We want a self-driving robot for public libraries that fetches a wheeled book cabinet at the returns desk, brings it to the sorting line, leaves it there and goes for the next one. Staff walk those trips all day now. The libraries will run the machines themselves and pay for every repair, so their own technician has to be able to fix it with ordinary tools and parts anyone can order. We design both the robot and the cabinet, for about 200 sets a year. Price it in the middle of the market.

A batch is about 60 books. Cabinet and books together can reach 150 kg. Travel speed is 1.2 m/s, indoors, among visitors and children, on hard floors and ramps up to 1:12. It goes through 900 mm doors, turns round in a 1.4 m corridor and rides alone in a lift car 1,100 mm wide and 1,400 mm deep. Keep it under 1.4 m tall so people can see over it, and keep robot plus empty cabinet under 150 kg. Staff must also be able to push the cabinet by hand, and nobody should have to line it up: expect the robot to arrive up to 10 mm off in either direction. It needs a screen that you can read standing up. Our chargers are 24 V, continuous draw is 600 W at most, and I want four hours of work between charges, which it starts by itself. ISO 3691-4 applies.

We weld, mill, turn, cut and fold sheet, and build electronics in house. Around us are moulders, casters, printers, extruders, rubber shops, platers and coaters, and the usual drive and sensor distributors.

# The design

**What the trips demand**

The cabinet is budgeted at 35 kg and the robot at 80 kg. I calculate with a 95 kg robot in case it grows, so 245 kg laden.

- Ramp of 1:12: 245 × 9.81 × 0.083 = 200 N, plus about 48 N of rolling drag (2%), makes 248 N.
- Stop from 1.2 m/s within 500 mm: 1.2² / (2 × 0.5) = 1.44 m/s², or 353 N on the level.
- The lift car allows 1,400 mm of length, the door 900 mm of width.

**1. Carry the cabinet on top**

Towing loses on length: an 850 mm base and a 720 mm cabinet are 1,570 mm before any coupling. A bin fixed to the robot would keep it waiting while staff unload. So the robot backs under the cabinet, lifts it and carries it. The base is 850 × 580 mm and its top is at 360 mm; the cabinet is 720 × 690 mm.

**2. Let the payload load the drive wheels**

Sprung drive wheels press with a fixed force. For 248 N at a grip of 0.4 they need 620 N, out of the empty robot's 932 N. The castors would share the last 312 N, and the empty robot would rock on its springs.

Instead, each drive wheel shares a rocker with a front castor. The pivot is 105 mm ahead of the axle and the castor 330 mm ahead. The pivots take 255/435 of the payload and the wheels 225/330 of that, so 40% of the payload stands on the driven wheels. At that share of the whole weight, the ramp needs a grip of about 0.26, or 0.3 with the weight that shifts to the rear castors. At a ramp's foot the rocker turns 4.8° and the frame about 1.1°, so 3.7° is needed; rubber buffers stop it at 4.2°.

The rockers are 45 mm 6061, milled so that both bores are finished in one set-up. They swing on 16 mm C45 pins in bronze bushes.

**3. Drive wheels**

Each wheel needs 248 × 0.075 / 2 = 9.3 Nm on the ramp. A 200 W motor with a 20:1 right-angle gearbox gives 11 Nm rated and 23 Nm peak. At 153 rpm the 150 mm wheel runs 1.2 m/s. The 1 Nm motor brake holds 20 Nm at the wheel.

The gearbox carries no weight. The axle has its own two 6005 bearings: 550 N, 38.5 mm outside the outer one, with 26 mm between them, puts 1.4 kN on it. The axle sees 21 Nm there, 14 MPa in 25 mm of C45.

**4. Lift with four round cams**

Four jack screws would need four clean, greased nuts kept in step under a load of dusty books. Four eccentric discs, 100 mm across and 30 mm off centre, give 60 mm of stroke. At both ends the load passes through the shaft and asks no torque.

The stroke is 15 mm of cone, 15 mm of entry gap above the lowered cones, and 30 mm under the cabinet's castors when carried. In between, the lever peaks at 33 mm: 157 kg × 9.81 × 0.033 = 51 Nm. A 100 W motor and a 500:1 gearbox with a self-locking worm give 68 Nm, and half a turn takes 5 s. An 08B chain drives the second shaft. Its centres are 30 whole pitches apart, which keeps the cams in step. Four 16 mm posts in bronze bushes guide the deck.

**5. Make the cabinet find the robot**

Two cones with 5 mm tips enter sockets funnelled to 35 mm, so they catch a cabinet 15 mm off. The castors decide whether the robot gets in at all. A swivel castor at the entry would swing 66 mm inward and hit the robot. The front pair is therefore fixed, with its axle ends 18 mm clear of the robot's side strips. The rear pair swivels, so staff steer the cabinet like a shopping trolley. The rear castors stand on lugs outside the corners, 15 mm clear of the tail at any angle.

**6. Frame and skin**

- Frame: welded S235 tube. A rail of 50 × 25 × 2.5 mm with 1,100 N between its supports sees 116 Nm / 2,808 mm³ = 41 MPa.
- Lift plate: 6 mm 5052, carrying the lift and most of the electronics.
- Nose, tail and upper cover: vacuum-formed ABS with 1° of draft; 200 a year suits simple forming tools. The straight sides are folded aluminium and need none.
- Mast: an 80 × 40 × 3 mm aluminium tube takes the load, and folded shells hide it and the cables. The glass is centred at 1,178 mm and leans back 18°.
- Cabinet: a welded tube frame carries the load. Aluminium panels slot into extruded quarter-round posts, and a welded PP liner holds the books.

**7. Seeing people and edges**

Two lidars stand at opposite corners of an open slot, each seeing 270°. Four drop sensors look 720 mm ahead of the castors, beyond the 500 mm stop. A two-channel safety controller reads these and brakes the robot. Nose and tail each have a straight bumper of 370 mm, as one at the nose alone would feel nobody while the robot reverses. A stop button or a bumper also cuts the drives, through two contactors in series.

A full-speed stop while reversing down a ramp, when weight leaves the drive wheels, would need a grip above 0.6. The safety controller therefore holds all reversing to 0.3 m/s. Braking with 248 N, as much as the climb asks, takes a grip of about 0.3 and leaves 48 N over the slope's 200 N. That is 0.2 m/s² for 245 kg, and stops it in about 230 mm. Docking and leaving a lift take longer for it.

Forwards down a ramp, the 500 mm stop takes 353 + 200 − 48 = 505 N: 19 of the motors' 23 Nm peak, and a grip of 0.53 less what the weight shifting forward saves. That grip has to be worked out and measured; if the tyres fall short, the controller must limit this speed too.

**8. Power and cables**

A 24 V, 40 Ah pack holds 960 Wh. Electronics take about 100 W and level driving about 85 W, so it lasts 5 hours. Two copper bars in the nose meet the charger's contacts and feed the pack's charge port, which takes up to 30 A. Held to 600 W, charging takes about 1.6 hours from empty. Wheel-motor cables hang in a loop at each rocker and are clamped under the lift plate. The cabinet switch's lead has slack under the deck, and the screen's leads run down inside the mast tube.

**Making**

- Steel frame tubes: sawn, drilled in jigs, welded, then powder coated.
- Plates, trays and panels: laser cut, folded where needed.
- Rockers, bearing towers and roller blocks: milled 6061, anodised.
- Axles, pins, shafts and guide posts: turned C45. Cams: 42CrMo4, hardened and ground.
- Head shell, bezel and ball corners: injection moulded. Neck: printed PA12.
- Bumpers, side strips, posts and rims: cut from extrusions.
- Bought: motors, gearboxes, bearings, chain, castors, battery, sensors, computer, drivers, switches and screws.

**Assembly and service**

1. Weld, tap and coat the frame.
2. Build each drive on the bench and hang it on its pivot pin; add the rear castors.
3. Build the lift on its plate, bolt it to six pillars, and add the electronics.
4. Fit drivers, battery and belly cover, then the lower covers, bumpers and slot ceiling.
5. Bolt on the mast tube, lower the upper cover over it, then add shells and head.
6. Plug in the last leads through the deck's opening and fit the deck with four screws.
7. Build the cabinet and set it on.

The technician removes those four screws to reach the computer and converters. The battery slides out behind the left side cover, and the motor drivers are behind the side covers too.

**Check against the brief**

| Target | Verdict |
|---|---|
| 150 kg | met: 51 Nm before friction, of 68 rated and 136 peak |
| 1.2 m/s | met on the level: 153 rpm, with the motor at 3,060 of its 3,500 rpm; down a ramp it depends on the grip for the 500 mm stop, still to be measured |
| Ramp 1:12 | met for torque: 9.3 of 11 Nm; the grip of about 0.3 is still to be measured; about 9 mm left under the nose bumper at the ramp's foot, and more under the tail's |
| 900 mm door | met: 805 mm with the rear castors swung out |
| Corridor 1.4 m | met: sweeps 1.22 m |
| Lift car | met for size: 947 × 805 mm at worst; it cannot turn inside and backs out; calling the lift is to be tested |
| Height | met: 1,255 mm, lid shut |
| Under 150 kg | to be weighed: 115 kg budgeted, 130 with a 95 kg robot |
| 60 books | met: 176 litres, 2.9 a book |
| 10 mm docking error | not shown: 10 mm off both ways makes 14 of 15 mm, so about 1 mm is left at the rear castors and the cones, before weld tolerances and skew; the castors' lugs must stand further out and the funnels open wider |
| Four hours, charging by itself | to be tested: 5 hours calculated |
| Screen read standing | to be tested: glass at 1,178 mm |
| Pushed by hand | met on the level: 150 × 9.81 × 0.02 = 29 N; a 1:12 ramp adds 122 N, to be tried with staff |
| Repair by the library | to be tested with a technician |
| 600 W | open: the lift works only at standstill, and on the ramp two drives at 9.3 A and electronics draw about 546 W; at the rated 11 A it would be 628 W, so the drivers must be limited to a steady 10.4 A |
| ISO 3691-4 | not met until the first three weak spots below are put right; the rest to be assessed |
| Middle price | not costed: parts, labour and the further lidars have to be priced for 200 sets |

Weak spots. The model still lacks the further lidars, the low lidars and the longer nose bumper called for below. Until the first three weak spots are put right, the robot is not released and stays away from visitors; the last is open as well:

- The carried cabinet's posts and skirts shade a sector of each lidar's view. These sectors have to be mapped with a cabinet aboard, and further lidars on the safety controller must cover each one that the robot drives or turns into, which adds to the price. The controller's sockets are all taken, so it has to grow too.
- The bumpers cover 370 of 580 mm at each end. The nose's must run on round both corners. That needs a tape switch that still works when bent to a radius of 121 mm, and a footing for the rail, as the bracket behind the cover ends where the corners begin. At the tail's corners a bumper's 22 mm would not fit into the 15 mm beside the cabinet's castors. There and at the nose, lidars low enough to see ISO 3691-4's lying test body, 200 mm thick, must stop the robot; those in the slot look out above 215 mm.
- The reversing limit counts on a grip of about 0.3, which has still to be measured on a ramp, and with locked wheels too: once a button or a bumper cuts the drives, the motor brakes pull with up to 2 × 20 / 0.075 = 533 N and lock them. If it proves lower, the limit must be worked out anew. Below about 0.24, which the slope's 200 N take alone, no limit helps, and the robot needs tyres that grip better before it backs down a ramp. The grip for the forward stop down a ramp has to be measured before release too.
- The parked cabinet's handle bar is 778 mm up, low for tall staff. It must go up: with the handle turned over, the bar would be at 906 mm, and the room for hands at rim and mast has to be checked.

design.py (build123d, millimetres) builds the pieces and their assembly, and ends with product, the parts list, where each made piece names the folder of its shop programs. Its other words: bodies: what moves as one, the first standing still; joins: how the copies of a body hold; joints: a tree, each at 0 in the pose drawn; stops: copies that meet at the end of a range; couples: gears, screws, belts and cables; followers: pushed along until they touch; rolls: how it runs on the floor; cables: drawn only; order: each copy with the way it comes from, and how far; show: about six seconds of the product at work; along: threaded on before the wire is fixed; carries: the load of its use; yearly: how many are made in a year; spec: the ratings, loads, sizes and flows of such a product; drives: what moves each axis; tools: tool points with their payload; unit: two parts of one bought reducer or screw. Part 1 of 4:

FILE: design.py
"""Library book carrier: a differential-drive base with a cam lift and a screen mast, under a wheeled book cabinet.

The origin lies on the floor between the drive wheels, the nose points to -x, and the lift is raised.
"""
import functools
import math
from contextlib import contextmanager

from build123d import *


# ---- Skin of the base
BASE_L, BASE_W, BASE_R = 850, 580, 110
SKIRT_Z, SLOT_Z0, SLOT_Z1, TOP_Z = 35, 215, 287, 358
WALL, LOWER_EDGE, UPPER_EDGE, TOP_PLATE_T = 3, 10, 8, 2
DRAFT = 1  # the covers' walls lean in by this angle
SEAM_X, SEAM = 265, 0.5  # nose and tail end here, the nose behind the cabinet's front posts
CORE_L, CORE_W, CORE_R, CORE_GAP = 714, 446, 30, 1  # the lit wall at the back of the slot, and the ledge's gap to it
LIDAR_AT, POCKET, LIDAR_BAY = (-360, -228), (-325, -193), (-296, -188)  # its axis lies outside both faces of the lit wall, so it sees 270 degrees
CONTACT_Z, CONTACT_W, CONTACT_H, BAR_PITCH = 168, 140, 62, 36
BUMPER_Z, BUMPER_L = 50, 370
STRIP_OUT, STRIP_UP, STRIP_DOWN = 7, 10, 13  # the rubbing strip on each side cover's lower edge
FACE_SCREW_Y, FACE_SCREW_Z = 175, 192
STOP_Y, RESET_Y, BUTTON_Z, SLIT_Z = -138, 133, 325, 306
TOP_BUTTONS = [(-322, -118), (-322, -154)]
ANTENNAS = [(-332, -236), (-332, 236)]
SONAR_YS, SONAR_Z = (-135, -40, 40, 135), 120
END_LEDGE_SCREWS = [(-395, -60), (-395, 60), (-282, -267), (-282, 267)]
SIDE_LEDGE_XS, SIDE_LEDGE_Y = (-220, -75, 75, 220), 260
TAB_YS, TAB_XS, TAB_W = (-120, 120), (-200, 0, 200), 30
STANDOFF_XS, CEILING_OPENING = (-290, -100, 100, 290), (698, 390)
CEILING_POSTS = [(x, y) for x in STANDOFF_XS for y in (-203, 203)]  # behind the lit wall
STANDOFFS = [(x, y) for x in STANDOFF_XS for y in (-238, 238)]  # on the ceiling, beside the deck

# ---- Frame and running gear
RAIL_Y, RAIL_Z, RAIL_L, RAIL_W, TUBE, RAIL_WALL = 185, 161, 730, 50, 25, 2.5
RAIL_TOP = RAIL_Z + TUBE
CASTOR_X, CASTOR_H, CASTOR_D, CASTOR_TRAIL, STEM_L, BOSS_D = 330, 125, 100, 30, 15, 40  # under the rails, on stems M12
WHEEL_D, WHEEL_W, TRACK, CORE_D, DISH_D = 150, 50, 480, 134, 114
AXLE_Z = WHEEL_D / 2
# Each rocker is a bogie for a drive wheel and a front castor: the drive wheels bear 45% of the laden weight, and a ramp of 1:12 asks 3.7 degrees
PIVOT_X, PIVOT_Z, LUG_T, ROCKER_T, ROCKER_SWING = -105, 58, 8, 45, 4.2
ROCKER_TOP, BUFFER_XS = CASTOR_H + STEM_L, (PIVOT_X - 75, PIVOT_X + 75)
WHEEL_GUARD_X, WHEEL_GUARD_W, WHEEL_GUARD_Z, WHEEL_GUARD_SCREWS = 84, 55, 164, (-45, 45)
FLANGE_HOLES = [(35 * math.cos(math.radians(a)), 35 * math.sin(math.radians(a))) for a in (45, 135, 225, 315)]  # 60 servo flange: bolt circle 70
MOTOR_X, MOTOR_Y, WHEEL_RATIO = -50, 60, 20
BEARING_SPACER = 14
BATTERY_X, BATTERY_Z, BATTERY, CROSS_DX, TRAY_SCREW_Y = 165, 32, (150, 400, 125), 95, 100
BATTERY_PAD, BATTERY_PAD_GAP, BATTERY_CLAMP_T = (50, 40, 9), 6, 3  # foam, squeezed between the pack and the tray's end
BAY_Y, BAY_T, RAIL_MID = RAIL_Y + RAIL_W / 2, 5, RAIL_Z + TUBE / 2
BATTERY_Y = BATTERY[1] / 2 - BAY_Y  # its left end is flush with the rail
FRONT_BAY_X, FRONT_BAY_Z = -190, 125
FRONT_BAY_SCREWS, REAR_BAY_SCREWS = (FRONT_BAY_X - 46, FRONT_BAY_X + 46), (BATTERY_X - 68, BATTERY_X + 68)
RAIL_NUT_XS = (*FRONT_BAY_SCREWS, *WHEEL_GUARD_SCREWS, *REAR_BAY_SCREWS)
BELLY_Z, BELLY_POSTS = 31, [(x, y) for x in (-205, -60) for y in (-136, 136)]
SWITCH_HOLES, SWITCH_Z, SWITCH_WINDOW = (-28, 28), RAIL_MID, (64, 46)
STRUT_T, STRUT_Y, STRUT_GAP = 6, 92, 0.6
PIVOT_PLAY, BUSH_PRESS, RUNNING_FIT, BEARING_FIT = 0.8, 0.06, 0.1, 0.01  # a pressed bush closes by 0.04; journals are k6
PILLARS, PILLAR_THREAD = [(x, y) for x in (-165, 75, 315) for y in (-RAIL_Y, RAIL_Y)], 16

# ---- Lift
PLATE_Z, PLATE_T = 206, 6
PLATE_TOP = PLATE_Z + PLATE_T
DECK_X, DECK_L, DECK_W, DECK_T, DECK_SKIRT, MAT_T, DECK_TOP = 75, 580, 430, 4, 77, 6, 435
DECK_Z = DECK_TOP - MAT_T
CHAIN_Y, CHAIN_PITCH, CHAIN_H, TEETH, CHAIN_SPAN = 80, 12.7, 11.8, 18, 30  # ISO 606 08B-1; whole pitches between the shafts keep the cams in step
CAM_DX, SPROCKET_R = CHAIN_SPAN * CHAIN_PITCH / 2, CHAIN_PITCH / math.sin(math.pi / TEETH) / 2
CAM_Z, CAM_Y, CAM_D, CAM_T, THROW, LIFT_RATIO = 300, 144, 100, 16, 30, 500
CONE_Y, CONE_D, CONE_H, CONE_TIP, SOCKET_FUNNEL = 150, 30, 15, 5, 2  # they find a cabinet that stands 15 off
STROKE, ENTRY_GAP = 2 * THROW, 15  # the gap lies between the lowered cones and the parked cabinet
CABINET_RISE = STROKE - CONE_H - ENTRY_GAP
CAM_XS = (DECK_X - CAM_DX, DECK_X + CAM_DX)
TOWER_Y, TOWER_T, TOWER_TOP, GUIDE_DX, GUIDE_L, TOWER_SCREW, TOWER_DOWEL, DOWEL_DEPTH = 175, 30, 40, 54, 50, 13, 25, 10
DIAMOND_D, DIAMOND_LAND = 5.95, 1.5  # each tower stands on a round dowel and a diamond pin, which takes up 0.09 either way along their line
DIAMOND_SHANK, DIAMOND_PRESS = 8, 0.02  # p6 in H7
TOWER_PINS = [(TOWER_DOWEL, 6), (-TOWER_DOWEL, DIAMOND_SHANK)]  # x and diameter of their seats
COLLAR_D, COLLAR_T, COLLAR_FLATS, TOWER_WEB = 28, 8, 22, 3.5  # a flat of each guide post's collar runs along its tower's web
ROLLER_D, ROLLER_BLOCK_Y, ROLLER_BLOCK_T, ROLLER_SCREW = 30, 127, 16, 16
ROLLER_Z = CAM_Z + THROW + CAM_D / 2 + ROLLER_D / 2
WORM_FOOT, MOUNT_T, MOUNT_HOLE = [(x, y) for x in (-35, 35) for y in (-28, 28)], 4, 14
TENSIONER_SCREWS = [(DECK_X + x, CHAIN_Y) for x in (-34, 34)]
SENSOR_X, SENSOR_ZS = CAM_XS[0] + GUIDE_DX + COLLAR_D / 2 + 20, (227, 284)
SENSOR_FOOT = [(SENSOR_X + 18, TOWER_Y + y) for y in (-11, 11)]
BRACKET_T, BRACKET_SCREWS = 4, [(-396, -120), (-396, 120)]
LIDAR_HOLES = [(20 * math.cos(math.radians(a)), 20 * math.sin(math.radians(a))) for a in (45, 165, 285)]

# ---- Electrics: length, width and height of each case
CASES = {
    "Servo driver": (100, 76, 34),
    "Contactor": (28, 44, 40),
    **{f"Converter {volts} V": (56, 60, 26) for volts in (5, 12, 24)},
    "Fuse block": (28, 130, 30),
    "Computer": (180, 124, 50),
    "Safety controller": (80, 70, 45),
    "Router": (56, 60, 26),
    "Speaker": (56, 56, 28),
}
ON_PLATE = {  # x, y and turn; all but the speaker lie under the deck, which comes off with four screws
    "Converter 5 V": (-172, -85, 90),
    "Converter 12 V": (275, 0, 0),
    "Converter 24 V": (-70, -85, 90),
    "Fuse block": (190, -65, 0),
    "Computer": (65, -110, 0),
    "Safety controller": (55, 135, 0),
    "Router": (150, 135, 0),
    "Speaker": (-250, -130, 0),
}
IN_REAR_BAY = [("Servo driver", BATTERY_X, 145), ("Contactor", BATTERY_X - 30, 75), ("Contactor", BATTERY_X + 30, 75)]  # x and z, behind the right side cover
EAR, EAR_T, SOCKET_H = 5, 3, 12
CLAMP_X, CLAMP_H = -180, 20
BOARD_AT, BOARD_L, BOARD_W, BOARD_T, BOARD_R, BOARD_LIFT = (275, -85), 100, 80, 1.6, 3, 10
BOARD_SOCKETS = {
    "supply": (-30, 33),
    **{f"light {k + 1}": (15 * k - 15, 33) for k in range(4)},
    **{name: (13 * k - 32.5, -33) for k, name in enumerate(["drop 1", "drop 2", "sonar 1", "sonar 2", "sonar 3", "sonar 4"])},
    "computer": (-43, 0),
    "drivers": (-43, -15),
    **{name: (43, 19.5 - 13 * k) for k, name in enumerate(["low", "high", "cabinet", "button"])},
}
BOARD_HOLES = [(x, y) for x in (-45, 45) for y in (-35, 35)]
CAMERA_X, CAMERA_EAR, LIGHT_X, LIGHT_Y = -406, 52, CORE_L / 2 - 8, CORE_W / 2 - 8
# A drop sensor on the slot's ceiling sees the floor 720 ahead of each castor; laden, the robot stops within 500 from 1.2 m/s
DROP_X, DROP_TILT, DROP_EARS, DROP_WINDOW = -396, 25, [(19, -15), (19, 15)], (-3, 28, 22)
DROP_SPOTS = [(DROP_X, y) for y in (-RAIL_Y, RAIL_Y)]

# ---- Mast and head
MAST_X, MAST_D, MAST_W, MAST_T, MAST_Z1 = -408, 53, 184, 2, 1025
MAST_Z0, MAST_BACK = TOP_Z + TOP_PLATE_T, MAST_X + MAST_D
MAST_SIDE_ZS, MAST_SIDE_X = [z + k for z in (421, 608, 795) for k in (0, 47)], -379
MAST_EYE_Z, VISOR_Z0, VISOR_Z1 = 974, 953, 1020
SPINE_W, SPINE_D, SPINE_WALL, SPINE_Z1, FOOT_Z, FOOT_T = 80, 40, 3, 1075, 322, 12
SPINE_X = MAST_BACK - MAST_T - SPINE_D / 2
MAST_PILLAR_XS, MAST_PILLAR_Y = (-332, -272), 60
MAST_PILLARS = [(x, s * MAST_PILLAR_Y) for x in MAST_PILLAR_XS for s in (-1, 1)]
MAST_BACK_ZS, HEAD_SCREW_Z, MAST_BACK_Y = (400, 690, 980), 1050, 24
SCREEN_AT, SCREEN_TILT, GLASS_W, GLASS_H = (-426, 0, 1178), 18, 232, 145
HEAD_W, HEAD_H, HEAD_D, HEAD_R, HEAD_DROP, BEZEL_T = 248, 176, 45, 14, 7, 8
VESA = [(x, y) for x in (-37.5, 37.5) for y in (-37.5, 37.5)]  # VESA 75
BEZEL_SCREWS = [(x, y) for x in (-111, 111) for y in (-55, 55)]

# ---- Cabinet
CAB_L, CAB_W, CAB_TOP, CAB_R, CAB_BOTTOM, PANEL_T = 720, 690, 980, 38, 150, 2
CAB_DX, CAB_DY, RIM_Z = CAB_L / 2 - CAB_R, CAB_W / 2 - CAB_R, CAB_TOP - CAB_R  # the posts' inner corners
PANEL_IN, PANEL_GRIP, PANEL_SEAM_Z = 34, 5, 447.5
CLEAT_T, LEG_CAP_T, CAP_SCREW, RIM_SCREW_OUT, END_RIM_SCREWS, SIDE_RIM_SCREW = 4, 6, (-9.5, -12), 16, (-45, -25), -40  # from a post's inner corner
LEG_DX, LEG_DY, LEG_Z1, CAB_WALL, CAB_FOOT_T = CAB_DX - TUBE / 2, CAB_DY + PANEL_IN - TUBE / 2, RIM_Z - CLEAT_T - LEG_CAP_T, 1.5, 12
POST_SCREW_ZS, FLOOR_TUBE_XS, FLOOR_SCREW_YS = (200, 546, 892), (-CAM_DX, -70, 70, CAM_DX), (-250, 0, 250)
ARCH_W, ARCH_Z, ARCH_R = 464, 270, 45
CAB_CASTOR_D, CAB_CASTOR_TRAIL = 80, 26
CAB_CASTOR_DROP = CAB_BOTTOM - CAB_FOOT_T - CABINET_RISE - CAB_CASTOR_D / 2
# From a post's inner corner. The robot backs in between the front castors, which are fixed; the rear ones stand on lugs, and swivel all round clear of its tail
FIXED_AT, SWIVEL_AT, SWIVEL_LUG_R = (-40, 26), (29, 29), 15
CAB_STEM_L, PEG_X, PEG_D, PEG_H = 10, -16, 6, 6  # a stem ends below the post; a peg behind its screw keeps a fixed castor straight
HANDLE_Y, HANDLE_Z, HANDLE_DROP, HANDLE_D, HANDLE_R, HANDLE_OUT = 254, 872, 64, 16, 32, 40
NAME_PLATE, NAME_PLATE_Z = (320, 82), 575
LINER_L, LINER_W, LINER_T, LINER_R, LID_Z, LID_T = 590, 608, 3, 12, 965, 4
LINER_RIB, LINER_RIB_ZS = (560, 32), (580, 735, 915)
HINGE_X, HINGE_Z, HINGE_YS, HINGE_HOLE, LID_OPEN = DECK_X + CAB_DX - 10, 972, (-210, 0, 210), 15, 100

# ---- Standard sizes
PITCH = {3: 0.5, 4: 0.7, 5: 0.8, 6: 1, 8: 1.25, 10: 1.5, 12: 1.75, 16: 2}
TAP_DRILL = {3: 2.5, 4: 3.3, 5: 4.2, 6: 5, 8: 6.8, 10: 8.5, 12: 10.2}
CLEAR = {3: 3.4, 4: 4.5, 5: 5.5, 6: 6.6, 8: 9, 10: 11}
RIVET_NUT, RIVET_NUT_L = {4: 6, 5: 7}, 12  # their holes, and their length
POINT = 0.3  # height of a drill's point, in diameters

CUT, UP, DOWN = Mode.SUBTRACT, (0, 0, 1), (0, 0, -1)
REAR, FRONT, RIGHT, LEFT = (1, 0, 0), (-1, 0, 0), (0, 1, 0), (0, -1, 0)
FOOTED = (Align.CENTER, Align.CENTER, Align.MIN)
LEAN = math.tan(math.radians(DRAFT))
OUT = tuple(Vector(-1, 0, LEAN).normalized())  # square to the nose
IN = tuple(-v for v in OUT)
SCREEN = Plane(SCREEN_AT, LEFT, (-math.cos(math.radians(SCREEN_TILT)), 0, math.sin(math.radians(SCREEN_TILT))))
HERE, ABOUT = Location(), Rot(0, 0, 180)


# ======== Features ========
def at(point, z=UP, x=None):
    """A place whose z axis points that way."""
    return Plane(origin=point, z_dir=z, x_dir=x or (REAR if abs(z[0]) < 0.5 else LEFT)).location


def level(points, z):
    return [(x, y, z) for x, y in points]


def nose(y, z, depth=0.0, rim=SKIRT_Z):
    """A point on the leaning front of the cover whose rim lies at that height, or so deep behind it."""
    return tuple(Vector(-BASE_L / 2 + (z - rim) * LEAN, y, z) + Vector(IN) * depth)


def outline(*corners):
    """Adds a closed outline to the sketch; a corner is (x, y) or (x, y, radius)."""
    ends = []
    for before, corner, after in zip(corners[-1:] + corners[:-1], corners, corners[1:] + corners[:1]):
        p = Vector(corner[:2])
        if len(corner) == 2:
            ends.append((p, None, p))
            continue
        a, b = (Vector(before[:2]) - p).normalized(), (Vector(after[:2]) - p).normalized()
        half = math.acos(a.dot(b)) / 2
        run = corner[2] / math.tan(half)
        ends.append((p + a * run, p + (a + b).normalized() * (corner[2] / math.sin(half) - corner[2]), p + b * run))
    edges = []
    for (start, middle, end), following in zip(ends, ends[1:] + ends[:1]):
        if middle is not None:
            edges.append(Edge.make_three_point_arc(start, middle, end))
        if (following[0] - end).length > 1e-6:
            edges.append(Edge.make_line(end, following[0]))
    add(Face(Wire(edges)))


def folded(line, t, r):
    """Adds the section of a bent sheet to the sketch: its middle line, thickness and inside radius."""
    points = [Vector(p) for p in line]
    ways = [(b - a).normalized() for a, b in zip(points, points[1:])]
    sides = {1: [], -1: []}
    for p, a, b in zip(points, ways[:1] + ways, ways + ways[-1:]):
        across, turn = Vector(-a.Y - b.Y, a.X + b.X) / (1 + a.dot(b)), a.cross(b).Z
        for side, corners in sides.items():
            q = p + across * (side * t / 2)
            corners.append((q.X, q.Y) if abs(turn) < 1e-9 else (q.X, q.Y, r if turn * side > 0 else r + t))
    outline(*sides[1], *sides[-1][::-1])


def block(x0, x1, y0, y1, z0, z1, mode=Mode.ADD, r=0, axis=Axis.Z):
    """A box between these faces, with its edges along the axis rounded."""
    box = Solid.make_box(x1 - x0, y1 - y0, z1 - z0, Plane((x0, y0, z0)))
    add(box.fillet(r, box.edges().filter_by(axis)) if r else box, mode=mode)


def rods(d, points, way, length, mode=Mode.ADD):
    with Locations(*[at(p, way) for p in points]):
        Cylinder(d / 2, length, align=FOOTED, mode=mode)


def holes(d, points, way, depth):
    rods(d, points, way, depth, CUT)


def spun(profile, places=(HERE,), mode=Mode.ADD):
    """Revolves a profile of (radius, z) about the z axis of each place."""
    with BuildSketch(Plane.XZ) as section:
        outline(*profile)
    solid = Solid.revolve(section.sketch.face(), 360, Axis.Z)
    add([place * solid for place in places], mode=mode)


def drilled_depth(m, depth):
    return depth + 3 * PITCH[m]


def tapped(m, points, way, depth):
    """Blind tapped holes: the thread, the tap drill below it, and the drill's point."""
    r, deep = TAP_DRILL[m] / 2, drilled_depth(m, depth)
    spun([(0, 0), (m / 2, 0), (m / 2, depth), (r, depth), (r, deep), (0, deep + 2 * POINT * r)], [at(p, way) for p in points], CUT)


def countersunk(m, points, way, depth):
    """Holes for ISO 10642 screws."""
    r, head = CLEAR[m] / 2, 1.12 * m
    spun([(0, 0), (head, 0), (r, head - r), (r, depth), (0, depth)], [at(p, way) for p in points], CUT)


def hexagon(flats, z0, z1, mode=Mode.ADD):
    with BuildSketch(Plane.XY.offset(z0)) as section:
        RegularPolygon(flats / 2, 6, major_radius=False)
    extrude(section.sketch, z1 - z0, mode=mode)


def keyseat(width, length, floor, z):
    """A DIN 6885 keyseat along z, open toward +x."""
    with BuildSketch(Plane.YZ.offset(floor)) as seat:
        with Locations((0, z)):
            SlotOverall(length, width, rotation=90)
    extrude(seat.sketch, 10, mode=CUT)


def tube(length, w, h, wall):
    """A rectangular tube along x, lying on z = 0."""
    with BuildSketch(Plane.YZ) as section:
        with Locations((0, h / 2)):
            RectangleRounded(w, h, wall + 1)
            RectangleRounded(w - 2 * wall, h - 2 * wall, 1, mode=CUT)
    extrude(section.sketch, length / 2, both=True)


def sleeve(bore, d, length, edge=0.5):
    """The profile of a ring with its edges broken."""
    a, b = bore / 2, d / 2
    return [(a, edge), (a + edge, 0), (b - edge, 0), (b, edge), (b, length - edge), (b - edge, length), (a + edge, length), (a, length - edge)]


def ears(name):
    return [(s * (CASES[name][0] / 2 + EAR), 0) for s in (-1, 1)]


def plate_place(name):
    x, y, turn = ON_PLATE[name]
    return Pos(x, y, PLATE_TOP) * Rot(0, 0, turn)


def plate_unit_holes():
    return [tuple((plate_place(name) * Pos(ear)).position)[:2] for name in ON_PLATE for ear in ears(name)]


def both_ends(points):
    return [*points, *[(-x, -y) for x, y in points]]


# ======== Frame ======== welded steel tube
def make_rail():
    with BuildPart() as p:
        tube(RAIL_L, RAIL_W, TUBE, RAIL_WALL)
        holes(RIVET_NUT[5], [(x, -RAIL_W / 2, TUBE / 2) for x in RAIL_NUT_XS], RIGHT, RAIL_WALL)
    return p.part


CROSS_TUBE_L = 2 * RAIL_Y - RAIL_W


def make_end_tube():
    with BuildPart() as p:
        tube(CROSS_TUBE_L, RAIL_W, TUBE, RAIL_WALL)
        holes(RIVET_NUT[5], [(x, -RAIL_W / 2, TUBE / 2) for x in SWITCH_HOLES], RIGHT, RAIL_WALL)
    return p.part


def make_cross_tube():
    with BuildPart() as p:
        tube(CROSS_TUBE_L, TUBE, TUBE, RAIL_WALL)
        holes(RIVET_NUT[5], [(s * TRAY_SCREW_Y, 0, 0) for s in (-1, 1)], UP, RAIL_WALL)
    return p.part


def make_pivot_lug():
    rail = RAIL_Z - PIVOT_Z
    with BuildPart() as p:
        with BuildSketch():
            outline((-19, -20, 17), (19, -20, 17), (28, rail - 3), (28, rail + 17, 3), (-28, rail + 17, 3), (-28, rail - 3))
            Circle(8, mode=CUT)
        extrude(amount=LUG_T)
    return p.part


def post_profile(d, length, edge=0.5):
    return [(0, 0), (d / 2 - edge, 0), (d / 2, edge), (d / 2, length - edge), (d / 2 - edge, length), (0, length)]


def make_castor_boss():
    """Carries a rear castor; its mouth is at the top."""
    with BuildPart() as p:
        spun(post_profile(BOSS_D, RAIL_Z - CASTOR_H))
        tapped(12, [(0, 0, RAIL_Z - CASTOR_H)], DOWN, STEM_L + 3)
    return p.part


PILLAR_H = PLATE_Z - RAIL_TOP


def pillar_holes(points):
    holes(TAP_DRILL[8], level(points, PILLAR_H), DOWN, PILLAR_H)
    holes(8, level(points, PILLAR_H), DOWN, PILLAR_THREAD)


def make_pillar():
    with BuildPart() as p:
        spun(post_profile(25, PILLAR_H))
        pillar_holes([(0, 0)])
    return p.part


STAND_HOLES = [(x, 0) for x in MAST_PILLAR_XS]


def make_mast_stand():
    """Square bar; takes the mast's moment straight into the front tube."""
    with BuildPart() as p:
        block(MAST_PILLAR_XS[0] - 18, MAST_PILLAR_XS[1] + 12, -PILLAR_H / 2, PILLAR_H / 2, 0, PILLAR_H)
        pillar_holes(STAND_HOLES)
    return p.part


def make_strut():
    """Backs an end bracket at the bumper's height; y is up."""
    tip, top = lambda z: (nose(0, z, WALL + BRACKET_T + STRUT_GAP)[0], z, 3), RAIL_Z
    with BuildPart() as p:
        with BuildSketch():
            outline((21 - CASTOR_X, top), (-21 - CASTOR_X, top), tip(70), tip(42), (-400, 42, 10), (21 - CASTOR_X, top - 10, 5))
        extrude(amount=STRUT_T)
    return p.part


# ======== Drive modules ========
ROCKER_NOSE, ROCKER_BACK, ROCKER_PIVOT = CASTOR_H - AXLE_Z, ROCKER_TOP - AXLE_Z, PIVOT_Z - AXLE_Z  # above the axle
ROCKER_OUTLINE = [
    (-CASTOR_X - 20, ROCKER_NOSE, 2), (36 - CASTOR_X, ROCKER_NOSE, 10), (PIVOT_X - 30, -35, 20), (38, -35, 8), (38, 35, 12),
    (BUFFER_XS[1] + 15, ROCKER_BACK, 10), (-CASTOR_X - 20, ROCKER_BACK, 6),
]
ROCKER_WINDOW, ROCKER_EYE, ROCKER_EYE_D = [(-195, 6, 12), (-48, 6, 12), (-48, 46, 12), (-195, 46, 12)], (-220, 38), 30
SEAT_DEPTH = 2 * 12 + BEARING_SPACER


def make_left_rocker():
    """About the axle; its outer face looks to -y."""
    h = ROCKER_T / 2
    with BuildPart() as p:
        with BuildSketch(Plane.XZ):
            outline(*ROCKER_OUTLINE)
        extrude(amount=h, both=True)
        with BuildSketch(Plane.XZ):
            outline(*ROCKER_WINDOW)
            with Locations(ROCKER_EYE):
                Circle(ROCKER_EYE_D / 2)
        extrude(amount=h, both=True, mode=CUT)
        # seat for two 6005, shoulder, and the gearbox's pilot of 50
        spun([(0, 0), (24, 0), (23.5, 0.5), (23.5, SEAT_DEPTH), (20.5, SEAT_DEPTH), (20.5, ROCKER_T - 4), (25, ROCKER_T - 4), (25, ROCKER_T - 0.5), (25.5, ROCKER_T), (0, ROCKER_T)], [at((0, -h, 0), RIGHT)], CUT)
        spun([(0, 0), (10.5, 0), (10, 0.5), (10, ROCKER_T - 0.5), (10.5, ROCKER_T), (0, ROCKER_T)], [at((PIVOT_X, -h, ROCKER_PIVOT), RIGHT)], CUT)
        holes(CLEAR[6], [(x, -h, z) for x, z in FLANGE_HOLES], RIGHT, ROCKER_T)
        holes(12, [(-CASTOR_X, 0, ROCKER_BACK)], DOWN, STEM_L)
        tapped(6, [(x, 0, ROCKER_BACK) for x in BUFFER_XS], DOWN, 12)
    return p.part


def make_right_rocker():
    with BuildPart() as p:
        add(make_left_rocker().mirror(Plane.XZ))
    return p.part


def flanged_bush(bore, d, length, flange_d, flange_t):
    """Its body runs from the flange at z = 0 to -length."""
    a, b = bore / 2, d / 2
    with BuildPart() as p:
        spun([(a, 0.5 - length), (a + 0.5, -length), (b - 0.5, -length), (b, 1 - length), (b, 0), (flange_d / 2, 0), (flange_d / 2, flange_t), (a + 0.5, flange_t), (a, flange_t - 0.5)])
    return p.part


def make_pivot_bush():
    return flanged_bush(16, 20 + BUSH_PRESS, 16, 28, (RAIL_W - ROCKER_T - PIVOT_PLAY) / 2)


PIN_GRIP = RAIL_W + 2 * LUG_T


def make_pivot_pin():
    r, groove = (16 - RUNNING_FIT) / 2, PIN_GRIP + PIVOT_PLAY  # groove for DIN 6799 12
    with BuildPart() as p:
        spun([(0, -4), (10.5, -4), (11, -3.5), (11, 0), (r, 0), (r, groove), (6, groove), (6, groove + 1.35), (r, groove + 1.35), (r, groove + 4), (r - 1, groove + 5), (0, groove + 5)])
    return p.part


AXLE_Y = RAIL_Y + ROCKER_T / 2 - SEAT_DEPTH  # the axle's collar bears on the inner bearing here
HUB_Y0, HUB_Y1 = RAIL_Y + ROCKER_T / 2 + BEARING_SPACER, 244
AXLE_SEAT, AXLE_END, AXLE_KEY, AXLE_BORE = HUB_Y1 - AXLE_Y - 0.5, 103, 62.5, 30


def make_axle():
    r = (25 + BEARING_FIT) / 2
    with BuildPart() as p:
        spun([(0, AXLE_BORE - 3 + POINT * 13.5), (13.5 / 2, AXLE_BORE - 3), (7, AXLE_BORE - 3), (7, -2.5), (7.5, -3), (15.5, -3), (15.5, 0), (r, 0), (r, AXLE_SEAT - 0.5), (12, AXLE_SEAT), (6.5, AXLE_SEAT), (6.5, AXLE_SEAT + 3), (8, AXLE_SEAT + 3), (8, AXLE_END - 1.5), (6.5, AXLE_END), (0, AXLE_END)])
        block(0, 9.3, -2.5, 2.5, -3, 22, CUT)  # DIN 6885 keyway for the gearbox's shaft of 14
        keyseat(8, 18, 8.5, AXLE_KEY)
    return p.part


def ring(bore, d, length):
    with BuildPart() as p:
        spun(sleeve(bore, d, length, 0.3))
    return p.part


def make_axle_spacer():
    return ring(25.2, 31, BEARING_SPACER)


def make_bearing_spacer():
    return ring(41, 46.8, BEARING_SPACER)


def make_bearing_cap():
    with BuildPart() as p:
        block(-35, 35, -35, 35, 0, 3, r=9)
        holes(33, [(0, 0, 0)], UP, 3)
        holes(CLEAR[6], level(FLANGE_HOLES, 0), UP, 3)
    return p.part


WEB_Z0, WEB_Z1 = HUB_Y0 - TRACK / 2, HUB_Y1 - TRACK / 2


def make_wheel_core():
    h, r, dish = WHEEL_W / 2, CORE_D / 2, DISH_D / 2
    with BuildPart() as p:
        spun([(12.52, WEB_Z0 + 0.5), (13.02, WEB_Z0), (dish, WEB_Z0), (dish, -h), (r, -h), (r, h), (dish, h), (dish, WEB_Z1), (13.02, WEB_Z1), (12.52, WEB_Z1 - 0.5)])
        block(0, 15.8, -4, 4, WEB_Z0, WEB_Z1, CUT)  # DIN 6885 keyway
    return p.part


HUB_WASHER_T = 6


def make_hub_washer():
    with BuildPart() as p:
        rods(42, [(0, 0, 0)], UP, HUB_WASHER_T)
        holes(17, [(0, 0, 0)], UP, HUB_WASHER_T)
    return p.part


def make_tyre():
    h = WHEEL_W / 2
    with BuildPart() as p:
        spun([(CORE_D / 2, -h), (WHEEL_D / 2, -h, 6), (WHEEL_D / 2, h, 6), (CORE_D / 2, h)])
    return p.part


def make_buffer():
    with BuildPart() as p:
        rods(20, [(0, 0, 0)], UP, 15)
        rods(6, [(0, 0, 0)], DOWN, 10)
    return p.part


BEVEL_Z = MOTOR_Y - RAIL_Y + ROCKER_T / 2  # the gearbox's input axis, behind its output face


def make_gearbox():
    with BuildPart() as p:
        block(-30, 30, -30, 30, -16, 0, r=2)
        rods(50, [(0, 0, 0)], UP, 3)
        rods(58, [(0, 0, BEVEL_Z)], UP, -BEVEL_Z - 16)
        block(MOTOR_X, 30, -30, 30, BEVEL_Z - 30, BEVEL_Z + 30, r=2, axis=Axis.X)
        holes(14.1, [(0, 0, 3)], DOWN, 3 - BEVEL_Z + 16)
        holes(40.4, [(0, 0, -19.8)], DOWN, 40.4)
        holes(24.1, [(MOTOR_X, 0, BEVEL_Z)], REAR, 42.8)
        holes(32.2, [(MOTOR_X + 19.9, 0, BEVEL_Z)], REAR, 8.2)
        holes(50, [(MOTOR_X, 0, BEVEL_Z)], REAR, 3.5)
        holes(6, level(FLANGE_HOLES, 0), DOWN, 15)
        holes(5, [(MOTOR_X, y, BEVEL_Z + z) for y, z in FLANGE_HOLES], REAR, 11)
    return p.part


def make_gearbox_output():
    with BuildPart() as p:
        spun([(0, BEVEL_Z - 15), (7, BEVEL_Z - 15), (7, -60), (20, -60), (20, -20), (7, -20), (7, 4), (6.99, 4), (6.99, 29.5), (6.5, 30), (0, 30)])
        block(-2.49, 2.49, 0, 9, 7, 25)  # its key
    return p.part


def make_gearbox_input():
    with BuildPart() as p:
        rods(24, [(0, 0, 4)], UP, 38.6)
        rods(32, [(0, 0, 20)], UP, 8)  # its bearing
        holes(14, [(0, 0, 4)], UP, 27)
        block(0, 9.3, -2.5, 2.5, 4, 31, CUT)
    return p.part


def make_drive_motor():
    with BuildPart() as p:
        block(-30, 30, -30, 30, -8, 0, r=2)
        rods(50, [(0, 0, 0)], UP, 3)
        rods(58, [(0, 0, -8)], DOWN, 82)
        holes(14.1, [(0, 0, 3)], DOWN, 93)
        holes(31, [(0, 0, -19.8)], DOWN, 55.4)
        holes(CLEAR[5], level(FLANGE_HOLES, 0), DOWN, 8)
    return p.part


def make_drive_rotor():
    with BuildPart() as p:
        spun([(0, -138), (7, -138), (7, -75), (15, -75), (15, -20), (7, -20), (7, 29.5), (6.5, 30), (0, 30)])
        block(0, 9, -2.49, 2.49, 7, 27)  # its key
    return p.part


def make_drive_brake():
    with BuildPart() as p:
        spun([(7.1, -125), (28, -125), (28, -90), (7.1, -90)])
    return p.part


def make_drive_encoder():
    with BuildPart() as p:
        spun([(0, -150), (27, -150), (29, -148), (29, -125), (7.1, -125), (7.1, -140), (0, -140)])
        rods(14, [(-12, 0, -150), (12, 0, -150)], DOWN, 8)  # sockets: power with brake, and encoder
    return p.part


def castor_cheeks(trail, drop, half):
    """The two legs of a fork, with the axle."""
    for y in (-half, half + 3):
        with BuildSketch(Plane.XZ.offset(-y)) as cheek:
            outline((-14, -15), (trail - 4, -drop - 11, 9), (trail + 13, -drop - 11, 9), (trail + 8, -30, 10), (16, -15))
        extrude(cheek.sketch, 3)
    rods(10, [(trail, -half - 5, -drop)], RIGHT, 2 * half + 10)


def castor_fork(crown, trail, drop, half, pedal=False):
    """A swivel fork under its plate, with the axle; it trails to +x."""
    with BuildPart() as p:
        spun([(0, -19), (crown / 2, -19), (crown / 2, -9), (crown / 2 - 3, -6.1), (6.05, -6.1), (6.05, -13), (9.1, -13), (9.1, -16.2), (0, -16.2)])
        castor_cheeks(trail, drop, half)
        if pedal:
            block(14, trail + 34, -11, 11, -19, -16, r=3)
    return p.part


def castor_wheel(d, w):
    r, h = d / 2, w / 2
    with BuildPart() as p:
        spun([(5.05, -h), (11, -h), (13, 4 - h), (r - 13, 4 - h), (r - 11, -h), (r, -h, 7), (r, h, 7), (r - 11, h), (r - 13, h - 4), (13, h - 4), (11, h), (5.05, h)])
    return p.part


def castor_stem(race, length=STEM_L):
    """The fixed part of a castor: stem, hexagon, upper race and king pin."""
    with BuildPart() as p:
        rods(12, [(0, 0, 0)], UP, length)
        hexagon(30, -3, 0)
        rods(race, [(0, 0, -3)], DOWN, 3)
        spun([(0, -16), (9, -16), (9, -13.1), (6, -13.1), (6, -6), (0, -6)])
    return p.part


def make_castor_stem():
    return castor_stem(56)


def make_castor_fork():
    return castor_fork(60, CASTOR_TRAIL, CASTOR_H - CASTOR_D / 2, 16.2)


def make_castor_wheel():
    return castor_wheel(CASTOR_D, 32)


def bay_plate(t, screw_xs, bottom, taps=()):
    """A plate that hangs on a rail's outer face; x along the robot, y up."""
    with BuildPart() as p:
        block(screw_xs[0] - 9, screw_xs[1] + 9, bottom, RAIL_TOP, 0, t, r=5)
        holes(CLEAR[5], [(x, RAIL_MID, 0) for x in screw_xs], UP, t)
        if taps:
            holes(4, level(taps, 0), UP, t)
    return p.part


def make_driver_tray():
    """Carries the lift's driver and the contactors, and spreads their heat."""
    return bay_plate(BAY_T, REAR_BAY_SCREWS, 52, [(x + dx, z) for name, x, z in IN_REAR_BAY for dx, _ in ears(name)])


def make_wheel_driver_tray():
    return bay_plate(BAY_T, FRONT_BAY_SCREWS, 63, [(FRONT_BAY_X, FRONT_BAY_Z + dz) for dz, _ in ears("Servo driver")])


def make_battery_clamp():
    return bay_plate(BATTERY_CLAMP_T, REAR_BAY_SCREWS, BATTERY_Z + BATTERY[2] - 20)


def make_wheel_guard():
    """Keeps the right tyre's spray and tread from the drivers and their cables."""
    x, z, t = WHEEL_GUARD_X, WHEEL_GUARD_Z, GUARD_T
    with BuildPart() as p:
        with BuildSketch(Plane.XZ.offset(-BAY_Y - 10)):
            folded([(-x, SKIRT_Z), (-x, z), (x, z), (x, SKIRT_Z)], t, t)
        extrude(amount=-WHEEL_GUARD_W)
        with BuildSketch(Plane.YZ):
            folded([(BAY_Y + t / 2, RAIL_TOP), (BAY_Y + t / 2, z), (BAY_Y + 20, z)], t, t)
        extrude(amount=WHEEL_GUARD_SCREWS[1] + 15, both=True)
        holes(CLEAR[5], [(x, BAY_Y, RAIL_MID) for x in WHEEL_GUARD_SCREWS], RIGHT, t)
    return p.part


def make_cable_clamp():
    """Grips a motor cable and an encoder cable where their loop ends."""
    with BuildPart() as p:
        block(-6, 6, -17, 17, -CLAMP_H, 0, r=3)
        holes(8.2, [(-6, 10, -11)], REAR, 12)
        holes(5.2, [(-6, -10, -11)], REAR, 12)
        holes(CLEAR[4], [(0, 0, 0)], DOWN, CLAMP_H)
    return p.part


def make_belly_cover():
    with BuildPart() as p:
        with BuildSketch(Plane.XZ):
            folded([(-256, 40), (-240, -0.75), (38, -0.75)], 1.5, 1.5)
        extrude(amount=146, both=True)
        for y in (-146, 100):
            block(-260, -232, y, y + 46, -2, 42, CUT)
        holes(CLEAR[5], level(BELLY_POSTS, 0), DOWN, 1.5)
    return p.part


TRAY_END = BATTERY_Y + BATTERY[1] / 2 + BATTERY_PAD_GAP


def make_battery_tray():
    """Hangs under the cross tubes, open to the left: the pack slides out behind the side cover while the robot stands."""
    top, x = RAIL_Z - BATTERY_Z - 1, BATTERY[0] / 2 + 2
    with BuildPart() as p:
        with BuildSketch(Plane.XZ):
            folded([(-CROSS_DX - 12, top), (-x, top), (-x, -1), (x, -1), (x, top), (CROSS_DX + 12, top)], 2, 2)
        extrude(amount=RAIL_Y, both=True)
        with BuildSketch(Plane.YZ):
            folded([(5 - BAY_Y, -1), (TRAY_END + 1, -1), (TRAY_END + 1, 55)], 2, 2)
        extrude(amount=x - 9, both=True)
        for y in (-160, -45, 70):
            block(-x - 1, x + 1, y, y + 90, 25, top - 25, CUT, 10, Axis.X)
        for s in (-1, 1):
            holes(CLEAR[5], [(s * CROSS_DX, k * TRAY_SCREW_Y, top + 1) for k in (-1, 1)], DOWN, 2)
    return p.part


def make_battery_pad():
    l, w, h = BATTERY_PAD
    with BuildPart() as p:
        block(-l / 2, l / 2, -w / 2, w / 2, 0, h)
    return p.part


def make_battery():
    l, w, h = BATTERY
    with BuildPart() as p:
        block(-l / 2, l / 2, -w / 2, w / 2, 0, h, r=8, axis=Axis.Y)
        block(-38, 38, -w / 2 - 30, -w / 2, 58, 88, r=3, axis=Axis.Y)  # one keyed plug for its poles, its charge port and its CAN line
        block(-45, 45, -w / 2, 20 - w / 2, 18, 44, CUT, 8, Axis.Y)  # grip
    return p.part


def make_main_switch():
    with BuildPart() as p:
        block(-22, 22, -35, 35, 0, EAR_T, r=5)
        block(-22, 22, -21, 21, 0, 36, r=5)
        rods(34, [(0, 0, 36)], UP, 8)
        block(-17, 17, -4, 4, 44, 56, r=2)
        holes(CLEAR[5], [(0, y, 0) for y in SWITCH_HOLES], UP, EAR_T)
    return p.part


def cased_unit(name, fins=False, rows=1):
    """A bought case with two ears, and rows of keyed sockets across its top."""
    l, w, h = CASES[name]
    with BuildPart() as p:
        block(-l / 2 - 2 * EAR, l / 2 + 2 * EAR, -w / 2, w / 2, 0, EAR_T, r=3)
        block(-l / 2, l / 2, -w / 2, w / 2, 0, h, r=2)
        if fins:
            with Locations(*[(s * x, 0, h) for x in range(18, l // 2 - 3, 9) for s in (-1, 1)]):
                Box(5, w, 10, mode=CUT)
        block(-5 * rows - 2, 5 * rows + 2, 2 - w / 2, w / 2 - 2, h, h + SOCKET_H)
        holes(CLEAR[4], level(ears(name), 0), UP, EAR_T)
    return p.part


def make_servo_driver():
    return cased_unit("Servo driver", fins=True)


def make_converter():
    return cased_unit("Converter 12 V", fins=True)


def make_fuse_block():
    return cased_unit("Fuse block")


def make_contactor():
    return cased_unit("Contactor")


def make_computer():
    return cased_unit("Computer", fins=True)


def make_safety_controller():
    return cased_unit("Safety controller", rows=6)


def make_router():
    return cased_unit("Router")


def make_speaker():
    with BuildPart() as p:
        add(cased_unit("Speaker"))
        spun([(0, 0), (22, 0), (7, 8), (0, 8)], mode=CUT)
    return p.part


def make_motion_board():
    with BuildPart() as p:
        block(-BOARD_L / 2, BOARD_L / 2, -BOARD_W / 2, BOARD_W / 2, 0, BOARD_T, r=BOARD_R)
        holes(3.2, level(BOARD_HOLES, 0), UP, BOARD_T)
    return p.part


def make_standoff(m, length, stud=True):
    """Hexagonal, with a tapped hole above, and a stud or a second hole below."""
    with BuildPart() as p:
        hexagon(8 if m == 5 else 5.5, 0, length)
        holes(m, [(0, 0, length)], DOWN, 2 * m + 1)
        if stud:
            rods(m, [(0, 0, 0)], DOWN, m + 3)
        else:
            holes(m, [(0, 0, 0)], UP, 2 * m + 1)
    return p.part


def make_lidar():
    with BuildPart() as p:
        spun([(0, 0), (28, 0), (28, 18), (26, 20), (24, 20), (24, 24), (25, 24), (22, 68, 4), (0, 68)])
        holes(3, level(LIDAR_HOLES, 0), UP, 8)
    return p.part


def make_depth_camera():
    with BuildPart() as p:
        block(-12, 12, -CAMERA_EAR - 5, CAMERA_EAR + 5, 0, EAR_T, r=3)
        block(-12, 12, -45, 45, 2, 29, r=10, axis=Axis.X)
        holes(10, [(-12, y, SLIT_Z - SLOT_Z1 - WALL) for y in (-26, 0, 26)], REAR, 1)
        holes(CLEAR[3], [(0, s * CAMERA_EAR, 0) for s in (-1, 1)], UP, EAR_T)
    return p.part


def make_drop_sensor():
    """Its snout hangs in a window of the ceiling, and looks to -x and down."""
    lean = 14 * math.tan(math.radians(DROP_TILT))
    with BuildPart() as p:
        block(13, 25, DROP_EARS[0][1] - 5, DROP_EARS[1][1] + 5, 0, EAR_T, r=3)
        with BuildSketch(Plane.XZ):
            outline((0, -6), (8, 0), (28, 0), (28, 22, 3), (20, 22, 3), (-lean, 8, 2))
        extrude(amount=10, both=True)
        holes(CLEAR[3], level(DROP_EARS, 0), UP, EAR_T)
    return p.part


def make_ring_lug():
    """Bent at a right angle, so that its barrel stands off the bar."""
    with BuildPart() as p:
        rods(9, [(0, 0, 0)], UP, 1)
        block(0, 8, -3, 3, 0, 1)
        block(7, 8, -3, 3, 0, 7)
        rods(6.5, [(10, 0, 6)], UP, 10)
        holes(4.3, [(0, 0, 0)], UP, 1)
    return p.part


def make_inductive_switch():
    with BuildPart() as p:
        spun([(0, -45), (4, -45), (4, -40), (6, -40), (6, -0.5), (5.5, 0), (0, 0)])
    return p.part


def make_light_bar(length):
    with BuildPart() as p:
        block(-length / 2, length / 2, -2.5, 2.5, 0, 14)
    return p.part


def panel_part(d, head, behind):
    """A threaded barrel under a head of this profile, which stands on the panel at z = 0."""
    with BuildPart() as p:
        spun([(0, -behind), (d / 2 - 2, -behind), (d / 2 - 2, -14), (d / 2, -14), (d / 2, 0), *head])
    return p.part


def make_stop_button():
    return panel_part(22, [(22, 0), (22, 2), (15, 3), (14, 10), (0, 10)], 42)


def make_stop_mushroom():
    with BuildPart() as p:
        spun([(0, 10), (9, 10), (9, 15), (16, 15), (16, 24, 5), (0, 26)])
    return p.part


def make_power_button():
    return panel_part(22, [(13, 0), (13, 2), (11.5, 4), (9, 4), (9, 3), (0, 3)], 28)


def make_brake_release_button():
    """A key switch; its key comes out only with the brakes closed."""
    with BuildPart() as p:
        add(panel_part(22, [(13, 0), (13, 2), (11.5, 4), (0, 4)], 28))
        block(-4, 4, -1, 1, -6, 4, CUT)
    return p.part


def make_reset_button():
    return panel_part(16, [(9, 0), (9, 1), (8, 2), (6, 2), (6, 1.5), (0, 1.5)], 26)


def make_sonar():
    return panel_part(16, [(10, 0), (10, 1), (9, 2), (0, 2)], 24)


def make_antenna():
    with BuildPart() as p:
        add(panel_part(16, [(15, 0), (15, 5), (13, 8), (0, 8)], 18))
        block(-8, 8, -12, 12, 8, 118, r=5)
        fillet(p.edges().group_by(Axis.Z)[-1], 3)
    return p.part


def make_panel_nut(d):
    with BuildPart() as p:
        hexagon(d + 4, 0, 4)
        holes(d, [(0, 0, 0)], UP, 4)
    return p.part


# ======== Lift ========
TOWER_FOOT = PLATE_TOP - CAM_Z
TOWER_OUTLINE = [(-32, TOWER_FOOT), (32, TOWER_FOOT), (32, TOWER_TOP - GUIDE_L, 9), (74, TOWER_TOP - GUIDE_L), (74, TOWER_TOP, 3), (-32, TOWER_TOP, 15)]
TOWER_WEB_OUTLINE = [(-32, TOWER_FOOT), (74, TOWER_FOOT), *TOWER_OUTLINE[-2:]]
COLLAR_Z = CAM_Z + TOWER_TOP - GUIDE_L - 2
PLATE_WINDOWS = [  # x, y, length and width: for cables, and for air
    (-228, 0, 56, 150), (-305, 0, 70, 70), (-242, 150, 54, 100), (-310, 145, 60, 90), (-318, -130, 44, 90), (-225, -186, 70, 36), (-120, 95, 110, 60), (50, 8, 200, 76),
    (195, 24, 60, 40), (160, -185, 84, 46), (160, 190, 84, 36), (332, 31, 24, 158), (335, -85, 22, 44), (65, -105, 160, 90), (275, -85, 70, 56), (260, 85, 100, 70),
]


def under_towers(dx):
    return [(x + k * dx, s * TOWER_Y) for x in CAM_XS for k in (-1, 1) for s in (-1, 1)]

def make_lift_plate():
    with BuildPart() as p:
        with BuildSketch():
            RectangleRounded(BASE_L - 30, BASE_W - 30, BASE_R - 15)
            for x, y, l, w in PLATE_WINDOWS:
                with Locations((x, y)):
                    RectangleRounded(l, w, 10, mode=CUT)
            for d, spots in [
                (CLEAR[8], PILLARS + MAST_PILLARS + under_towers(TOWER_SCREW)),
                (6, under_towers(TOWER_DOWEL)),
                (MOUNT_HOLE, [(CAM_XS[0] + x, y) for x, y in WORM_FOOT]),
                (CLEAR[3], both_ends([(LIDAR_AT[0] + x, LIDAR_AT[1] + y) for x, y in LIDAR_HOLES])),
                (18, both_ends([LIDAR_AT])),
                (44, [ON_PLATE["Speaker"][:2]]),
                (5, CEILING_POSTS + BELLY_POSTS + both_ends(BRACKET_SCREWS) + [(DECK_X + x, y) for x, y in GUARD_POSTS]),
                (4, plate_unit_holes() + [(CLAMP_X, s * MOTOR_Y) for s in (-1, 1)] + SENSOR_FOOT + TENSIONER_SCREWS),
                (4, both_ends(END_LEDGE_SCREWS + [(x, SIDE_LEDGE_Y) for x in SIDE_LEDGE_XS])),
                (3, [(BOARD_AT[0] + x, BOARD_AT[1] + y) for x, y in BOARD_HOLES]),
            ]:
                with Locations(*spots):
                    Circle(d / 2, mode=CUT)
        extrude(amount=PLATE_T)
    return p.part


def make_tower():
    """About the camshaft; the seat for a 6004 opens to -y, and the guide stands on the +x side."""
    h = TOWER_T / 2
    with BuildPart() as p:
        with BuildSketch(Plane.XZ):
            outline(*TOWER_OUTLINE)
        extrude(amount=h, both=True)
        with BuildSketch(Plane.XZ.offset(-h)):
            outline(*TOWER_WEB_OUTLINE)
        extrude(amount=TOWER_WEB)
        spun([(0, 0), (21.5, 0), (21, 0.5), (21, 12), (18, 12), (18, TOWER_T), (0, TOWER_T)], [at((0, -h, 0), RIGHT)], CUT)
        spun([(0, 0), (11.5, 0), (11, 0.5), (11, GUIDE_L), (0, GUIDE_L)], [at((GUIDE_DX, 0, TOWER_TOP), DOWN)], CUT)
        tapped(8, [(s * TOWER_SCREW, 0, TOWER_FOOT) for s in (-1, 1)], UP, 18)
        reamed = DOWEL_DEPTH + 1
        for x, d in TOWER_PINS:
            r, drill = d / 2, d - 0.2
            spun([(0, 0), (r, 0), (r, reamed), (drill / 2, reamed), (drill / 2, reamed + 2), (0, reamed + 2 + POINT * drill)], [Pos(x, 0, TOWER_FOOT)], CUT)
    return p.part


def make_mirrored_tower():
    with BuildPart() as p:
        add(make_tower().mirror(Plane.XZ))
    return p.part


def make_guide_bush():
    return flanged_bush(16, 22 + BUSH_PRESS, GUIDE_L, 28, 3)


CLIP_SEAT = GUIDE_L + 6 + STROKE  # groove for DIN 6799 12: with the deck off, the post hangs on its clip, 1 below its lowest place


def make_guide_post():
    r, top, collar = (16 - RUNNING_FIT) / 2, DECK_Z - DECK_T - COLLAR_Z, COLLAR_D / 2
    groove = [(r, CLIP_SEAT), (6, CLIP_SEAT), (6, CLIP_SEAT + 1.35), (r, CLIP_SEAT + 1.35)]
    with BuildPart() as p:
        spun([(0, -COLLAR_T), (collar - 0.5, -COLLAR_T), (collar, 0.5 - COLLAR_T), (collar, 0), (r, 0), *groove, (r, top - 1), (r - 1, top), (0, top)])
        block(-collar, collar, -COLLAR_FLATS / 2, COLLAR_FLATS / 2, -COLLAR_T, top, Mode.INTERSECT)
        tapped(8, [(0, 0, top)], DOWN, 16)
    return p.part


SHAFT_END, SHAFT_STEP = TOWER_Y - TOWER_T / 2 + 14, CAM_Y - CAM_T / 2
SHAFT_KEYSEATS = [(6, 14, 6.5, -CAM_Y), (8, 32, 8.5, 0), (8, 32, 8.5, CHAIN_Y - 14), (6, 14, 6.5, CAM_Y)]


def make_camshaft():
    journal = (20 + BEARING_FIT) / 2
    half = [(12.5, SHAFT_STEP - 0.5), (12, SHAFT_STEP), (journal, SHAFT_STEP), (journal, SHAFT_END - 1), (9, SHAFT_END), (0, SHAFT_END)]
    with BuildPart() as p:
        spun([(r, -z) for r, z in half[::-1]] + half)
        for seat in SHAFT_KEYSEATS:
            keyseat(*seat)
    return p.part


CAM_EYES, CAM_EYE_D = [(22, 16), (-6, 28)], 24  # lighten it


def make_cam():
    """About its bore; the lobe points to +x."""
    with BuildPart() as p:
        spun(post_profile(CAM_D, CAM_T), [Pos(THROW, 0, 0)])
        spun([(0, 0), (10.52, 0), (10.02, 0.5), (10.02, CAM_T - 0.5), (10.52, CAM_T), (0, CAM_T)], mode=CUT)
        block(0, 12.8, -3, 3, 0, CAM_T, CUT)  # DIN 6885 keyway
        holes(CAM_EYE_D, [(THROW + x, s * y, 0) for x, y in CAM_EYES for s in (-1, 1)], UP, CAM_T)
    return p.part


def make_cam_spacer():
    return ring(20.2, 26, TOWER_Y - TOWER_T / 2 - CAM_Y - CAM_T / 2)


def make_key(width, height, length):
    with BuildPart() as p:
        with BuildSketch(Plane.YZ):
            SlotOverall(length, width, rotation=90)
        extrude(amount=height)
    return p.part


def make_sprocket():
    with BuildPart() as p:
        Cylinder(SPROCKET_R + 3.5, 7.2)
        with PolarLocations(SPROCKET_R + 0.4, TEETH):
            Cylinder(4.7, 7.2, mode=CUT)
        rods(52, [(0, 0, -3.6)], DOWN, 27.4)
        holes(25, [(0, 0, 3.6)], DOWN, 35)
        block(0, 15.8, -4, 4, -31, 3.6, CUT)
        holes(6, [(26, 0, -18)], FRONT, 12)
    return p.part


def make_chain():
    with BuildPart() as p:
        for z in (-6.7, 3.7):
            with BuildSketch(Plane.XY.offset(z)):
                SlotCenterToCenter(2 * CAM_DX, 2 * SPROCKET_R + CHAIN_H)
                SlotCenterToCenter(2 * CAM_DX, 2 * SPROCKET_R - CHAIN_H, mode=CUT)
            extrude(amount=3)
        strand = [(k * CHAIN_PITCH - CAM_DX, SPROCKET_R) for k in range(CHAIN_SPAN)]
        wrap = [(CAM_DX + SPROCKET_R * math.sin(k * math.tau / TEETH), SPROCKET_R * math.cos(k * math.tau / TEETH)) for k in range(TEETH // 2)]
        rods(8.5, level(both_ends(strand + wrap), -3.7), UP, 7.4)
    return p.part


def make_chain_tensioner():
    top = CAM_Z - SPROCKET_R - CHAIN_H / 2 - PLATE_TOP
    with BuildPart() as p:
        block(-40, 40, -10, 10, 0, EAR_T, r=3)
        block(-27, 27, -10, 10, 0, 30, r=2)
        with BuildSketch(Plane.XZ):
            outline((-24, 30), (24, 30), (24, top, 12), (-24, top, 12))
        extrude(amount=7, both=True)
        holes(CLEAR[4], [(x - DECK_X, 0, 0) for x, _ in TENSIONER_SCREWS], UP, EAR_T)
    return p.part


def make_gearbox_mount():
    """One of a pair round each screw: the box rides on its shaft, and the mounts take only its torque."""
    with BuildPart() as p:
        spun([(4.1, -PLATE_T / 2), (MOUNT_HOLE / 2, -PLATE_T / 2), (MOUNT_HOLE / 2, 0), (10, 0), (10, MOUNT_T), (4.1, MOUNT_T)])
    return p.part


WORM_Z, WORM_FLOOR = -50, TOWER_FOOT + MOUNT_T


def make_lift_gearbox():
    with BuildPart() as p:
        with BuildSketch(Plane.XZ):
            outline((-52, WORM_FLOOR), (60, WORM_FLOOR), (60, -15), (52, -15), (52, 54, 40), (-52, 54, 40))
        extrude(amount=38, both=True)
        rods(60, [(60, 0, WORM_Z)], REAR, 45)  # planetary stage
        holes(40.1, [(0, -38, 0)], RIGHT, 76)
        holes(76, [(0, -12.2, 0)], RIGHT, 24.4)
        holes(24.2, [(-40, 0, WORM_Z)], REAR, 145)
        holes(8, [(x, y, WORM_FLOOR) for x, y in WORM_FOOT], UP, 17)
    return p.part


def make_lift_worm_wheel():
    with BuildPart() as p:
        spun([(12.5, -40), (20, -40), (20, -12), (37, -12), (37, 12), (20, 12), (20, 40), (12.5, 40)])
        block(0, 15.8, -4, 4, -40, 40, CUT)
    return p.part


def make_lift_motor():
    with BuildPart() as p:
        spun([(6.1, 105), (29, 105), (29, 185), (26, 185), (26, 208), (24, 210), (0, 210), (0, 200), (6.1, 200), (6.1, 175.2), (14.5, 175.2), (14.5, 119.8), (6.1, 119.8)])
        rods(14, [(0, -11, 210), (0, 11, 210)], UP, 8)  # sockets: power, and encoder
    return p.part


def make_lift_rotor():
    with BuildPart() as p:
        spun([(0, -39.8), (12, -39.8), (12, 100), (6, 100), (6, 120), (14, 120), (14, 175), (6, 175), (6, 198), (0, 198)])
    return p.part


GUARD_L, GUARD_Y0, GUARD_Y1, GUARD_H, GUARD_T, GUARD_Z = 2 * CAM_DX + 104, 43, 98, 51, 1.5, PLATE_TOP + 35
GUARD_MID, GUARD_POSTS = GUARD_T + 50, [(e * 90, 56) for e in (-1, 1)]


def make_chain_guard():
    """One of two like halves that meet at the camshafts; it lies on its floor."""
    h, middle = GUARD_T / 2, (GUARD_Y0 + GUARD_Y1) / 2
    with BuildPart() as p:
        with BuildSketch(Plane.YZ):
            folded([(GUARD_Y0 + h, GUARD_H), (GUARD_Y0 + h, h), (GUARD_Y1 - h, h), (GUARD_Y1 - h, GUARD_H)], GUARD_T, GUARD_T)
        extrude(amount=GUARD_L / 2 - 3 * GUARD_T, both=True)
        with BuildSketch(Plane.XZ.offset(-middle)):
            x = GUARD_L / 2 - h
            folded([(-x, GUARD_H), (-x, h), (x, h), (x, GUARD_H)], GUARD_T, GUARD_T)
        extrude(amount=(GUARD_Y1 - GUARD_Y0) / 2 - 3 * GUARD_T, both=True)
        holes(33, [(e * CAM_DX, GUARD_Y0, GUARD_MID) for e in (-1, 1)], RIGHT, GUARD_Y1 - GUARD_Y0)
        holes(CLEAR[5], level(GUARD_POSTS, 0), UP, GUARD_T)
        block(-26, 26, CHAIN_Y - 8, CHAIN_Y + 8, 0, GUARD_T, CUT, 2)  # below, for the tensioner's shoe; above, for oil
    return p.part


ROLLER_BLOCK_H = DECK_Z - DECK_T - ROLLER_Z
ROLLER_BLOCK_OUTLINE = [(-25, ROLLER_BLOCK_H), (-25, 8, 6), (-12, -14, 10), (12, -14, 10), (25, 8, 6), (25, ROLLER_BLOCK_H)]


def make_roller_block():
    with BuildPart() as p:
        with BuildSketch(Plane.XZ):
            outline(*ROLLER_BLOCK_OUTLINE)
        extrude(amount=ROLLER_BLOCK_T / 2, both=True)
        holes(12, [(0, -ROLLER_BLOCK_T / 2, 0)], RIGHT, ROLLER_BLOCK_T)
        tapped(6, [(s * ROLLER_SCREW, 0, ROLLER_BLOCK_H) for s in (-1, 1)], DOWN, 15)
    return p.part
